**Kick-off: system-on-module with retention clip, on its baseboard**

Makers of hand-held medical and industrial instruments want our small computer module ready-mounted on a carrier. In the field, shock and vibration work such modules out of their fine-pitch connectors. We need the module, its baseboard and a removable retention clip as one set, 10,000 sets a year. It is a mid-priced product: cost matters, but a field failure costs more.

**Fixed interfaces**
- Baseboard: 60 x 75 x 1.6 mm, held by its long edges in the instrument's card guides.
- Module: 27.0 x 15.0 mm, on two 100-contact connectors of 0.4 mm pitch, 11.18 mm apart, holding the boards 1.5 mm apart. The pair grips with about 44 N when new and 27 N after 30 matings. Contacts are rated 0.3 A.
- Processor: 12.7 mm square, giving off up to 1.6 W. Its top stands 1.2 to 1.5 mm above the module's board, tolerances included.
- A 40-contact debug connector on the module's upper face, usable with the module secured.
- Supply: 3.3 V, 2 W at full load.

**Targets**
- The module stays connected under a straight pull of 40 N with worn connectors. The retention alone also bears 40 N without permanent bending.
- Steady force on the processor: 60 N at most.
- Random vibration of 0.04 g²/Hz loosens nothing.
- At full load in air of 40 °C, the module's board stays below 70 °C.
- Module and retention take up no more than 34 x 30 mm of the baseboard's face and rise no more than 8 mm above it. No retention hardware stands out of the baseboard's back, which carries the host's circuits.
- The set weighs no more than 25 g.
- Service staff can remove and refit the module with a common hand tool.

Processes and suppliers are open.

## Design

**What pulls the module off**

The connectors hold by friction alone. At 27 N they lose to the 40 N pull, so something must push the module home. I size that part for 44 N, the grip of a new pair, as if the connectors held nothing.

The second problem is height. With a 1.5 mm gap and a 0.8 mm module board, the processor's top lies 3.5 to 3.8 mm above the baseboard. The retention must press on every module in that range, yet never with more than 60 N. 

**Where screws can go**

Screws through the module are out. The receptacles with their tails span 11.18 + 3.4 = 14.58 mm of its 15 mm width, and the strips beyond their ends are 2.0 and 2.4 mm long, too short for a 4 mm screw head. The room between the receptacles that the processor leaves free goes to the power parts and the debug connector. Standoffs beyond the two ends would need at least 27 + 2 x 5.6 = 38.2 mm, against 34 mm allowed at most. So the standoffs stand beside the module, 24 mm apart, with 1.7 mm between each body and the module's edge.

Level with the connectors' middle they would give the straightest load path. But each 6.2 mm solder land would then block the way out for 16 contacts of the connector's outer row. I move the screw line 10.2 mm towards the debug end, where a land faces only 7. The price is a clip that reaches out from its screws like a bracket. Two more standoffs at the other end would cure that, but they block more tracks and add two screws to every set.

**A hard stop and a soft spring**

A clip resting directly on the processor fails on the height range. I estimate that the clip gives 0.07 mm at 44 N, so 0.3 mm of height difference would mean 44 / 0.07 x 0.3 = 190 N on the chip.

Instead the clip seats hard on 4 mm standoffs and a soft pad takes up the difference. Extra screw torque then adds nothing to the load on the processor.

The flat underside lies only 0.2 to 0.5 mm above the processor, too little for a useful pad: a 0.5 mm sheet would go from no squeeze to 60%. A nest 0.35 mm deep widens the gap to 0.55 to 0.85 mm. A 1.0 mm pad in it is squeezed by 13 to 38% once the clip's own give is counted.

The pad is ceramic-filled silicone that takes 0.6 MPa at a quarter's squeeze. On its 47 mm² that is 28 N, and 14 to 43 N over the height range.

**The clip's shape**

The clip is a flat three-lobed plate, 29.6 x 18.3 x 1.3 mm, in aluminium 6061-T6. Two ears of 2.8 mm radius sit on the standoffs, and a nose reaches over the processor. The hollow upper edge passes 1.4 mm or more clear of the debug connector's body, so a debug board with a narrow end can be plugged in with the clip fitted.

With 44 N over the connectors' middle I estimate 160 MPa at the necks beside the ears, against a yield of 240 MPa. Stress falls with the square of thickness, so a 1.0 mm plate would see about 270 MPa and stay bent.

The pad's centre is 6.4 mm from the screw line and 3.8 mm short of the connectors' middle. Further out the clip narrows to about 7 mm, the pad's own width. Past the nest the nose keeps its full thickness and overlaps the processor by about 1.2 mm, as a stop if the module lifts.

**Screws, standoffs and their solder**

The M2 x 6 screw passes 4.7 mm beyond the clip. Its tip ends 0.7 mm below the baseboard's face, inside the 1.6 mm board. An M2 x 8 would stand 1.1 mm out of the back.

Under 44 N the clip tries to tip about the standoffs' rear rims, 2.7 mm behind the screws. Each screw sees 44 x (10.2 + 2.7) / 2.7 / 2 = 105 N. Tightening by 0.15 N m beyond the locking patch's own drag gives about 0.15 / (0.2 x 0.002) = 375 N, so the ears stay seated. A locking patch guards against vibration.

Each standoff has a 3.6 mm pilot in a 3.7 mm hole and a foot soldered to the land. The hole is unplated, so it draws no solder away from the joint.

**Heat and current**

Were all 1.6 W to cross the pad at its thickest, 0.87 mm, the drop would be 1.6 x 0.00087 / (3 x 0.000047) = 10 K. The clip spreads that heat to the air and the standoffs. The rest leaves through the module's copper and contacts.

The full load is 2 / 3.3 = 0.6 A. Over 12 supply contacts that is 0.05 A each, within the rated 0.3 A.

**The two boards**

Both are glass-epoxy, made in panels, with parts placed by machine and reflowed. The baseboard has four layers. On the module's side it carries only receptacles, standoffs and key pins; supply and host connectors go on the back. The module board has eight layers, with parts on both faces. The processor sits 2.2 mm off centre towards the debug end, which leaves 9.3 mm at the other end for converters and chokes.

The connectors have no key, so by themselves they would also take the module turned by half a turn, with the host's signals on wrong contacts. Two key pins of 1.6 mm therefore stand on the baseboard, in the round notches at the module's end away from the screws, with 0.4 mm of room. A turned module brings its full corners there. It is 15 mm wide, and the pins leave only 15.8 - 1.6 = 14.2 mm between them. Being 4 mm high, they hold its plugs 4 - 1.15 - 1.45 = 1.4 mm clear of the receptacles. Each pin has a 1.4 mm foot soldered into a plated hole.

**Making the clip and pad at 10,000 a year**

The clip's outline and holes are pierced and blanked from strip, since a die pays at this volume. That asks for one thickness, rounded corners and sturdy webs; 1.6 mm remains round each hole. The nest is milled, because its depth sets the pad's squeeze and I hold it within 0.05 mm. Tumbling and clear anodising follow. The pad is cut from adhesive-backed sheet on a steel-rule die.

Connectors, standoffs, screws, processor and the other components are catalogue parts. The key pins are bought in, turned from steel to a drawing and tin-plated.

**Order of assembly**

1. Solder the receptacles, standoffs and key pins to the baseboard.
2. Build the module: underside parts first, then the top.
3. Press the module straight into the receptacles, debug connector at the standoffs' end.
4. Stick the pad in the clip's nest.
5. Lay the clip on the standoffs and drive both screws until the ears seat.

**Check against the brief**

- Fixed interfaces: met but for the debug connector; board sizes, connector spacing and gap are as given.
- Debug connector usable: missed for wide debug boards, met only for one whose end is narrow enough for the clip's hollow. With a 1.5 mm stack its underside lies at 2.3 + 1.5 = 3.8 mm, so a wider board would hit the clip. Before release the set needs an adapter lead with a narrow end for those boards, tried with the clip screwed down. Its length and conductors have to be worked out, and an end that carries a receptacle of about 10.6 x 3.4 mm yet passes the hollow with the clip's play in its holes. The model doesn't yet have this lead.
- Connected at 40 N with worn connectors: to be tested. The contacts overlap by 1.1 - 0.35 - 0.1 = 0.65 mm. I estimate that the lowest module lifts 0.37 mm at its far end under 44 N, of which the worn connectors still hold 27 N.
- Retention alone bears 40 N: to be tested; estimated 160 MPa at 44 N.
- Steady force on the processor: to be tested; I estimate 43 N on the highest module and about 49 N with the other tolerances added as a root sum square.
- Vibration: to be tested.
- Board below 70 °C: to be tested; I estimate 61 °C in air of 40 °C.
- Space on the face: met, 30.2 x 28.5 mm over lands and module, and 6.9 mm high over the screw heads, against 34 x 30 mm and 8 mm allowed.
- Nothing out of the back: met at nominal sizes. At the nominal 1.6 mm the standoff's pilot ends 0.1 mm inside. A board more than 0.1 mm thin would let it stand out, so the baseboard is ordered at 1.5 mm or more. At that limit the pilot is flush, so its own length tolerance has to be added to the board's least thickness before release.
- Mass: met, 19 g against 25 g, of which the bare baseboard is about 13 g.
- Service: a cross-recess screwdriver frees both screws. Not shown yet are how staff grip the module against up to 44 N and how often a locking patch can be reused; both must be settled before release.
- Cost: not costed.

**Weak spots still open**

- With the tolerances of standoff, nest and sheet added, the pad's squeeze runs from about 8 to 43%, outside the 10 to 40% I want. It still presses at both of these ends, but the tolerances must be narrowed until it stays inside.
- The pad presses off the connectors' middle, so a low module lifts first at the end away from the screws. The pull test has to include the lowest one.
- The clip's reach tilts the standoffs. At 44 N that tilt alone puts about 16 MPa on the solder ring, so the joint needs a long vibration test under load. The pad alone keeps up to 43 / 2 x 6.4 / 14 = 10 MPa on it, 14 mm³ being the ring's section modulus, so creep in the warm has to be worked out too.
- The key pins stop a turned module at one end only. Forced down at the other, it can still touch contacts there. The supply contacts lie at one end and their opposites are left open, so a turned module gets no supply. The host's signals can still reach it on wrong contacts; whether they can harm it must be checked before release.

design.py (build123d, millimetres) builds the pieces and their assembly, and ends with product, the parts list, where each made piece names the folder of its shop programs. Its other words: bodies: what moves as one, the first standing still; joins: how the copies of a body hold; order: each copy with the way it comes from, and how far; stands: false if it is held, hung or bolted down; mounted: what a wall, door or bench holds; part_of: the larger machine; carries: the load of its use; yearly: how many are made in a year; spec: the ratings, loads, sizes and flows of such a product; tolerances: datums, sizes and fits that matter, by piece.

FILE: design.py
from math import acos, degrees

from build123d import *


# Baseboard. All places on it are measured from the module's centre.
BASE_W, BASE_H, BASE_T = 60, 75, 1.6
MODULE_UP = 40  # above the baseboard's lower edge
SCREW_X, SCREW_Y = 12, 10
SCREWS = [(-SCREW_X, SCREW_Y), (SCREW_X, SCREW_Y)]
STANDOFF_HOLE, STANDOFF_LAND = 3.7, 6.2  # the hole is unplated, and drilled to 0.08 over
INLET_AT, GUARD_AT, GUARD_STEP, BULK_AT = (-22, 22), (-14, 26), 4.5, (0, -13.5)  # on the back
CONSOLE_AT, LIMITERS_Y, HOST_X, HOST_Y = (0, -24), -18.5, 15.5, -35  # on the back

# Surface-mount standoff, SMTSO pattern, M2 x 4
STANDOFF_D, STANDOFF_H, STANDOFF_EDGE = 5.6, 4, 0.1
GROOVE_Z, GROOVE_W, GROOVE_DEEP = 0.85, 0.4, 0.2
PILOT_D, PILOT_L = 3.6, 1.5

# Pan head screw, ISO 7045 M2 x 6
THREAD_D, THREAD_PITCH, SCREW_L, SCREW_TIP = 2, 0.4, 6, 0.2
HEAD_D, HEAD_H, HEAD_RIM, HEAD_R, HEAD_EDGE = 4, 1.6, 1, 3.7, 0.25
RECESS_D, RECESS_FOOT, RECESS_W, RECESS_DEEP = 2.1, 0.7, 0.45, 1

# Board-to-board connectors, DF40 pattern with a 1.5 stack; ENDS is what a length adds to the row of contacts
PITCH, STACK, CONTACTS, DEBUG_CONTACTS = 0.4, 1.5, 100, 40
CONNECTOR_SPAN, CONNECTOR_Y, DEBUG_Y = 11.18, -0.2, 11.2
CONNECTORS = [(side * CONNECTOR_SPAN / 2, CONNECTOR_Y) for side in (-1, 1)]
TAIL_W, TAIL_H = 0.15, 0.12
PLUG_ENDS, PLUG_W, PLUG_H, PLUG_TAILS = 1.9, 1.85, 1.15, 3
PLUG_SLOT_ENDS, PLUG_SLOT_W, PLUG_FLOOR = 0.9, 1.05, 0.3
SOCKET_ENDS, SOCKET_W, SOCKET_H, SOCKET_TAILS = 3, 2.9, 1.45, 3.4
SOCKET_SIDE_H, RIB_ENDS, RIB_H, PLAY, LEAD_IN = 1.25, 0.6, 1.1, 0.1, 0.1
CONTACT_GRIP = 0.04  # how far the plug pushes each sprung contact aside

# Module
MODULE_W, MODULE_H, MODULE_T = 15, 27, 0.8
NOTCH_R, NOTCH_OUT = 1.2, 0.4
# Key pins on the baseboard stand in the notches; a turned module's full corners land on them
KEYS = [(side * (MODULE_W / 2 + NOTCH_OUT), -MODULE_H / 2 - NOTCH_OUT) for side in (-1, 1)]
KEY_D, KEY_H, KEY_FOOT_D, KEY_FOOT_L = 1.6, 4, 1, 1.4
KEY_HOLE, KEY_LAND = 1.2, 2.2  # the hole is plated
CHIP_W, CHIP_Y = 12.7, 2.2
CHIP_H = 1.35  # mean height: modules stand 3.5 to 3.8 above the baseboard
BALL_PITCH = 0.8
SEAM_Z, SEAM_H, SEAM_DEEP = 0.8, 0.1, 0.3  # the joint between processor and stacked memory
CHOKE_D, CHOKE_H, BARREL_L, BARREL_H, BARREL_END = 2, 0.9, 2.3, 1, 1.5
BARREL_AT, CHOKE_AT = (-5.5, -6), (-5.5, -10.9)

COLUMN, ROW, FIELD_Y = 2 * BALL_PITCH, BALL_PITCH, -10.4  # on the power chip's grid, so that one via serves both faces
FIELD = {-2: range(2, 6), -1: range(2, 6), 0: range(2, 8), 1: range(8), 2: range(8), 3: [5], 4: [5]}
LONE_AT, DIVIDER_AT = (-2.5, -9.6), (4.7, -10.2)
RIM_STEP, SIDE_X, SIDE_COUNT, SIDE_GAP, HEAD_Y, HEAD_COLUMNS = 1.52, 6.75, 8, 3, 8.95, range(-4, 3)
CAPS_0603 = [(-5.1, -8.75), (-2.95, -11.7), (-2.95, -10.6), (-0.55, -9.9), (-2.55, -5.4)]
CAPS_0805 = [(5.55, -7.95), (5.55, -5.15)]
BLEEDERS_AT, ARRAY_AT, ARRAY_H = [(5.6, -11.5), (6.35, 11.2)], (-6.35, 11.8), 0.45
CONVERTERS_AT, CONVERTER_W, CONVERTER_H = [(-0.2, -11.7), (2.45, -11.7)], 1.6, 0.75
TEST_D, TEST_PADS = 0.8, [(-6.1, 9.95), (6, 9.05), (-5.6, -12.75), (-2.4, -12.75), (-6.75, -8.7), (6.5, -9.75)]

# Parts under the module
MEMORY_AT = (5.3, 12.25)
POWER_AT, POWER_W, POWER_H = (0, -6), 7, 1
CLOCK_AT, SLOW_CLOCK_AT, LOW_CHOKE_AT = (0, 7.6), (0, 10.65), (2.45, -11.9)
MEMORY_CAP_AT, CLOCK_CAP_AT, USB_CAP_AT, DEBUG_PULL_AT = (2.2, 12.7), (-2.9, 10.4), (2, -2), (-4.5, 12.1)

# Clip: a stiff flat plate, measured from the middle of the screw line
CLIP_T, CLIP_HOLE = 1.3, 2.4
EAR_R, NOSE_R, NOSE_DROP = 2.8, 1.5, 14
SADDLE_R, FLANK_R = 14.5, 20
# A three-cornered nest in its underside places the pad, gives it room to spread, and widens its gap to 0.7; the nose stays full as a stop
NEST_CORNERS, NEST_R, NEST_DEEP = [(-5, -4.4), (0, -11.2), (5, -4.4)], 1.7, 0.35

# Thermal pad, at its free thickness: a firm gap pad, 3 W/mK, Shore 00 70, that takes 0.6 MPa to squeeze by a quarter.
# The clip gives a little too, so that from the lowest module to the highest it is squeezed by 13 to 38% and presses with 14 to 43 N.
PAD_W, PAD_T, PAD_R, PAD_DROP = 7, 1, 1.5, 6.4

ON_FLOOR = (Align.CENTER, Align.CENTER, Align.MIN)


def row_length(contacts):
    return (contacts // 2 - 1) * PITCH


def make_baseboard():
    with BuildPart() as board:
        with BuildSketch():
            with Locations((0, BASE_H / 2 - MODULE_UP)):
                Rectangle(BASE_W, BASE_H)
            with Locations(SCREWS):
                Circle(STANDOFF_HOLE / 2, mode=Mode.SUBTRACT)
            with Locations(KEYS):
                Circle(KEY_HOLE / 2, mode=Mode.SUBTRACT)
        extrude(amount=BASE_T)
    return board.part


def make_module_board():
    with BuildPart() as board:
        with BuildSketch():
            Rectangle(MODULE_W, MODULE_H)
            with Locations((0, -MODULE_H / 2 - NOTCH_OUT)), GridLocations(MODULE_W + 2 * NOTCH_OUT, 0, 2, 1):
                Circle(NOTCH_R, mode=Mode.SUBTRACT)
        extrude(amount=MODULE_T)
    return board.part


def blend(a, ra, b, rb, radius):
    """Where a hollow edge of this radius, left of the way from lobe a to lobe b, touches the two lobes."""
    span, to_a, to_b = (b - a).length, ra + radius, rb + radius
    angle = degrees(acos((to_a**2 + span**2 - to_b**2) / (2 * to_a * span)))
    centre = a + (b - a).rotate(Axis.Z, angle) * (to_a / span)
    return a + (centre - a) * (ra / to_a), b + (centre - b) * (rb / to_b)


def make_clip():
    left, right, nose = Vector(-SCREW_X, 0), Vector(SCREW_X, 0), Vector(0, -NOSE_DROP)
    saddle = blend(left, EAR_R, right, EAR_R, SADDLE_R)
    right_flank = blend(right, EAR_R, nose, NOSE_R, FLANK_R)
    left_flank = blend(nose, NOSE_R, left, EAR_R, FLANK_R)
    with BuildPart() as clip:
        with BuildSketch():
            with BuildLine():
                RadiusArc(*saddle, -SADDLE_R)
                ThreePointArc(saddle[1], right + (EAR_R, 0), right_flank[0])
                RadiusArc(*right_flank, -FLANK_R)
                ThreePointArc(right_flank[1], nose - (0, NOSE_R), left_flank[0])
                RadiusArc(*left_flank, -FLANK_R)
                ThreePointArc(left_flank[1], left - (EAR_R, 0), saddle[0])
            make_face()
            with Locations(left, right):
                Circle(CLIP_HOLE / 2, mode=Mode.SUBTRACT)
        extrude(amount=CLIP_T, dir=(0, 0, 1))
        with BuildSketch():
            Polygon(*NEST_CORNERS, align=None)
            offset(amount=NEST_R)
        extrude(amount=NEST_DEEP, mode=Mode.SUBTRACT)
    return clip.part


def make_thermal_pad():
    with BuildPart() as pad:
        with BuildSketch():
            RectangleRounded(PAD_W, PAD_W, PAD_R)
        extrude(amount=PAD_T)
    return pad.part


def make_standoff():
    with BuildPart() as standoff:
        Cylinder(STANDOFF_D / 2, STANDOFF_H, align=ON_FLOOR)
        with Locations((0, 0, -PILOT_L)):
            Cylinder(PILOT_D / 2, PILOT_L, align=ON_FLOOR)
        Hole(THREAD_D / 2)
        ends = standoff.edges().filter_by(GeomType.CIRCLE).group_by(Axis.Z)
        chamfer(ends[0] + ends[-1], STANDOFF_EDGE)
        with BuildSketch(Plane.XZ):
            with Locations((STANDOFF_D / 2, GROOVE_Z)):
                Rectangle(2 * GROOVE_DEEP, GROOVE_W)
        revolve(axis=Axis.Z, mode=Mode.SUBTRACT)
    return standoff.part


def make_key_pin():
    with BuildPart() as pin:
        Cylinder(KEY_D / 2, KEY_H, align=ON_FLOOR)
        with Locations((0, 0, -KEY_FOOT_L)):
            Cylinder(KEY_FOOT_D / 2, KEY_FOOT_L, align=ON_FLOOR)
    return pin.part


def make_screw():
    with BuildPart() as screw:
        with BuildSketch(Plane.XZ) as half:
            with BuildLine():
                Polyline((0, HEAD_H), (0, -SCREW_L), (THREAD_D / 2, -SCREW_L), (THREAD_D / 2, 0), (HEAD_D / 2, 0), (HEAD_D / 2, HEAD_RIM))
                RadiusArc((0, HEAD_H), (HEAD_D / 2, HEAD_RIM), HEAD_R)
            make_face()
            fillet(half.vertices().group_by(Axis.X)[-1].sort_by(Axis.Y)[-1], HEAD_EDGE)
            chamfer(half.vertices().group_by(Axis.Y)[0].sort_by(Axis.X)[-1], SCREW_TIP)
        revolve(axis=Axis.Z)
        for plane in (Plane.XZ, Plane.YZ):
            with BuildSketch(plane):
                floor = HEAD_H - RECESS_DEEP
                Polygon((-RECESS_FOOT / 2, floor), (RECESS_FOOT / 2, floor), (RECESS_D / 2, HEAD_H), (-RECESS_D / 2, HEAD_H), align=None)
            extrude(amount=RECESS_W / 2, both=True, mode=Mode.SUBTRACT)
    return screw.part


def make_receptacle():
    row = row_length(CONTACTS)
    with BuildPart() as receptacle:
        Box(SOCKET_W, row + SOCKET_ENDS, SOCKET_H, align=ON_FLOOR)
        with Locations((0, 0, SOCKET_SIDE_H)):
            Box(SOCKET_W, row + PLUG_ENDS, SOCKET_H, align=ON_FLOOR, mode=Mode.SUBTRACT)
        with Locations((0, 0, STACK - PLUG_H)):  # the plug bottoms out on this trough's floor
            Box(PLUG_W + 2 * PLAY, row + PLUG_ENDS + PLAY, SOCKET_H, align=ON_FLOOR, mode=Mode.SUBTRACT)
        Box(PLUG_SLOT_W, row + RIB_ENDS, RIB_H, align=ON_FLOOR)
        chamfer(receptacle.faces().filter_by(Axis.Z).filter_by_position(Axis.Z, RIB_H - 0.01, RIB_H + 0.01).edges(), LEAD_IN)
        with GridLocations(0, PITCH, 1, CONTACTS // 2):
            Box(SOCKET_TAILS, TAIL_W, TAIL_H, align=ON_FLOOR)
        with GridLocations(PLUG_W + 2 * PLAY, PITCH, 2, CONTACTS // 2):
            Box(2 * (PLAY + CONTACT_GRIP), TAIL_W, RIB_H, align=ON_FLOOR)
    return receptacle.part


def make_plug(contacts):
    row = row_length(contacts)
    with BuildPart() as plug:
        Box(PLUG_W, row + PLUG_ENDS, PLUG_H, align=ON_FLOOR)
        chamfer(plug.edges().group_by(Axis.Z)[-1], LEAD_IN)
        with Locations((0, 0, PLUG_FLOOR)):
            Box(PLUG_SLOT_W, row + PLUG_SLOT_ENDS, PLUG_H, align=ON_FLOOR, mode=Mode.SUBTRACT)
        with GridLocations(0, PITCH, 1, contacts // 2 + 2):  # the tail at each end is an anchor
            Box(PLUG_TAILS, TAIL_W, TAIL_H, align=ON_FLOOR)
    return plug.part


def make_processor():
    with BuildPart() as chip:
        Box(CHIP_W, CHIP_W, CHIP_H, align=ON_FLOOR)
        with BuildSketch(Plane.XY.offset(SEAM_Z)):
            Rectangle(CHIP_W, CHIP_W)
            offset(amount=-SEAM_DEEP, mode=Mode.SUBTRACT)
        extrude(amount=SEAM_H / 2, both=True, mode=Mode.SUBTRACT)
    return chip.part


def make_round_choke():
    with BuildPart() as choke:
        Cylinder(CHOKE_D / 2, CHOKE_H, align=ON_FLOOR)
    return choke.part


def make_barrel_choke():
    with BuildPart() as choke:
        with BuildSketch():
            with BuildLine():
                side = ThreePointArc((BARREL_END / 2, -BARREL_L / 2), (CHOKE_D / 2, 0), (BARREL_END / 2, BARREL_L / 2))
                Line(side @ 1, (0, BARREL_L / 2))
                Line(side @ 0, (0, -BARREL_L / 2))
                mirror(about=Plane.YZ)
            make_face()
        extrude(amount=BARREL_H, dir=(0, 0, 1))
    return choke.part


if __name__ == "__main__":
    face = Location((0, 0, MODULE_UP), (90, 0, 0))
    module_top = face * Pos(0, 0, STACK + MODULE_T)
    receptacle, plug, standoff, screw, choke = make_receptacle(), make_plug(CONTACTS), make_standoff(), make_screw(), make_round_choke()
    key_pin = make_key_pin()
    assembly = Compound(children=[
        face * Pos(0, 0, -BASE_T) * make_baseboard(),  # Baseboard-1
        *[face * Pos(at) * receptacle for at in CONNECTORS],  # Receptacle
        *[face * Pos(at) * standoff for at in SCREWS],  # Standoff
        *[face * Pos(at) * key_pin for at in KEYS],  # Key pin
        face * Pos(0, 0, STACK) * make_module_board(),  # Module board-1
        *[face * Pos(*at, STACK) * Rot(0, 180, 0) * plug for at in CONNECTORS],  # Plug
        module_top * Pos(0, CHIP_Y) * make_processor(),  # Processor-1
        module_top * Pos(0, DEBUG_Y) * Rot(0, 0, 90) * make_plug(DEBUG_CONTACTS),  # Debug connector-1
        module_top * Pos(BARREL_AT) * make_barrel_choke(),  # Barrel choke-1
        module_top * Pos(CHOKE_AT) * choke,  # Round choke-1
        face * Pos(*LOW_CHOKE_AT, STACK) * Rot(0, 180, 0) * choke,  # Round choke-2
        face * Pos(0, SCREW_Y - PAD_DROP, STANDOFF_H + NEST_DEEP - PAD_T) * make_thermal_pad(),  # Thermal pad-1
        face * Pos(0, SCREW_Y, STANDOFF_H) * make_clip(),  # Clip-1
        *[face * Pos(*at, STANDOFF_H + CLIP_T) * screw for at in SCREWS],  # Screw, thread lock
    ])

FRONT, BACK = [0, -1, 0], [0, 1, 0]
PULL_OFF = 44  # newtons that unplug the module; the clip alone bears as much
ON_MODULE = ["Processor-1", "Debug connector-1", "Barrel choke-1", "Round choke-1"]
UNDER_MODULE = ["Plug-1", "Plug-2", "Round choke-2"]
product = {
    "name": "System-on-module with retention clip on its baseboard",
    "yearly": 10000,
    "pieces": {
        # The boards' green is solder mask
        "Baseboard": {"folder": "baseboard", "material": "FR4", "finish": "green plastic"},
        "Module board": {"folder": "module_board", "material": "FR4", "finish": "green plastic"},
        "Clip": {"folder": "clip", "material": "aluminium 6061-T6", "finish": "anodised aluminium"},
        "Thermal pad": {"folder": "thermal_pad", "material": "silicone", "finish": "grey rubber"},  # ceramic-filled gap pad grade
        "Screw, thread lock": {"bought": "ISO7045 M2x6", "finish": "stainless steel"},  # with a locking patch on its thread
        "Standoff": {"bought": "surface-mount standoff M2 x 4, tin-plated steel", "material": "steel", "finish": "tin", "grams": 0.7,
                     "threads": [{"male": False, "d": THREAD_D, "pitch": THREAD_PITCH, "from": [0, 0, STANDOFF_H], "to": [0, 0, -PILOT_L]}]},
        "Key pin": {"bought": "turned key pin 1.6 x 4 with 1.0 x 1.4 foot, tin-plated steel", "material": "steel", "finish": "tin", "grams": 0.07},
        "Receptacle": {"bought": "board-to-board receptacle, 100 contacts, 0.4 pitch, 1.5 stack, 0.3 A", "finish": "black plastic", "grams": 0.15},
        "Plug": {"bought": "board-to-board plug, 100 contacts, 0.4 pitch, 0.3 A", "finish": "black plastic", "grams": 0.07},
        "Debug connector": {"bought": "board-to-board plug, 40 contacts, 0.4 pitch, 0.3 A", "finish": "black plastic", "grams": 0.03},
        "Processor": {"bought": "application processor with stacked RAM and flash memory, ball grid 12.7 x 12.7, 1.6 W", "finish": "black plastic", "grams": 0.5},
        "Barrel choke": {"bought": "surface-mount power inductor 1 uH 1.6 A, 2.3 x 2 x 1", "finish": "dark grey plastic", "grams": 0.02},
        "Round choke": {"bought": "surface-mount power inductor 2.2 uH 0.8 A, 2 x 0.9", "finish": "dark grey plastic", "grams": 0.01},
    },
    "bodies": {"frame": ["Baseboard-1"]},
    "joins": [
        *[[f"{part}-{n}", "Baseboard-1", "solder"] for part in ("Receptacle", "Standoff", "Key pin") for n in (1, 2)],
        *[[part, "Module board-1", "solder"] for part in ON_MODULE + UNDER_MODULE],
        *[[f"Plug-{n}", f"Receptacle-{n}", "press"] for n in (1, 2)],  # sprung contacts grip the plug, which can be pulled out again
        ["Thermal pad-1", "Clip-1", "glue"],  # the pad's own adhesive backing
    ],
    "order": [
        {"put": ["Baseboard-1"]},
        {"put": ["Receptacle-1", "Receptacle-2", "Standoff-1", "Standoff-2", "Key pin-1", "Key pin-2"], "from": FRONT, "travel": 10},
        {"group": "module", "steps": [
            {"put": ["Module board-1"]},
            {"put": UNDER_MODULE, "from": BACK, "travel": 10},
            {"put": ON_MODULE, "from": FRONT, "travel": 10}]},
        {"put": ["@module"], "from": FRONT, "travel": 15},
        {"group": "clip", "steps": [{"put": ["Clip-1"]}, {"put": ["Thermal pad-1"], "from": BACK, "travel": 10}]},
        {"put": ["@clip"], "from": FRONT, "travel": 15},
        {"put": ["Screw, thread lock-1", "Screw, thread lock-2"], "from": FRONT, "travel": 15},
    ],
    "stands": False,
    "mounted": ["Baseboard-1"],  # by its long edges, in the host's card guides
    "part_of": "embedded instrument",
    "carries": [{"on": ["Module board-1"], "newtons": PULL_OFF, "way": FRONT}],
    "spec": {
        "grams": 19, "volts": 3.3, "watts": 2, "celsius": [0, 70], "g2_per_hz": 0.04,
        "loads": [{"on": "Clip-1", "newtons": PULL_OFF, "way": FRONT, "at": [0, -STANDOFF_H - NEST_DEEP, MODULE_UP + CONNECTOR_Y]}],
    },
    "tolerances": {"Clip": {
        "general": "ISO 2768-mK", "datums": [[0, -NOSE_DROP, 0], [-SCREW_X, 0, CLIP_T / 2]],
        "features": [*[{"at": [x, 0, CLIP_T / 2], "size": [0, 0.1], "position": 0.15} for x, _ in SCREWS],
                     {"at": [0, -PAD_DROP, NEST_DEEP], "place": 0.05}]}},
}
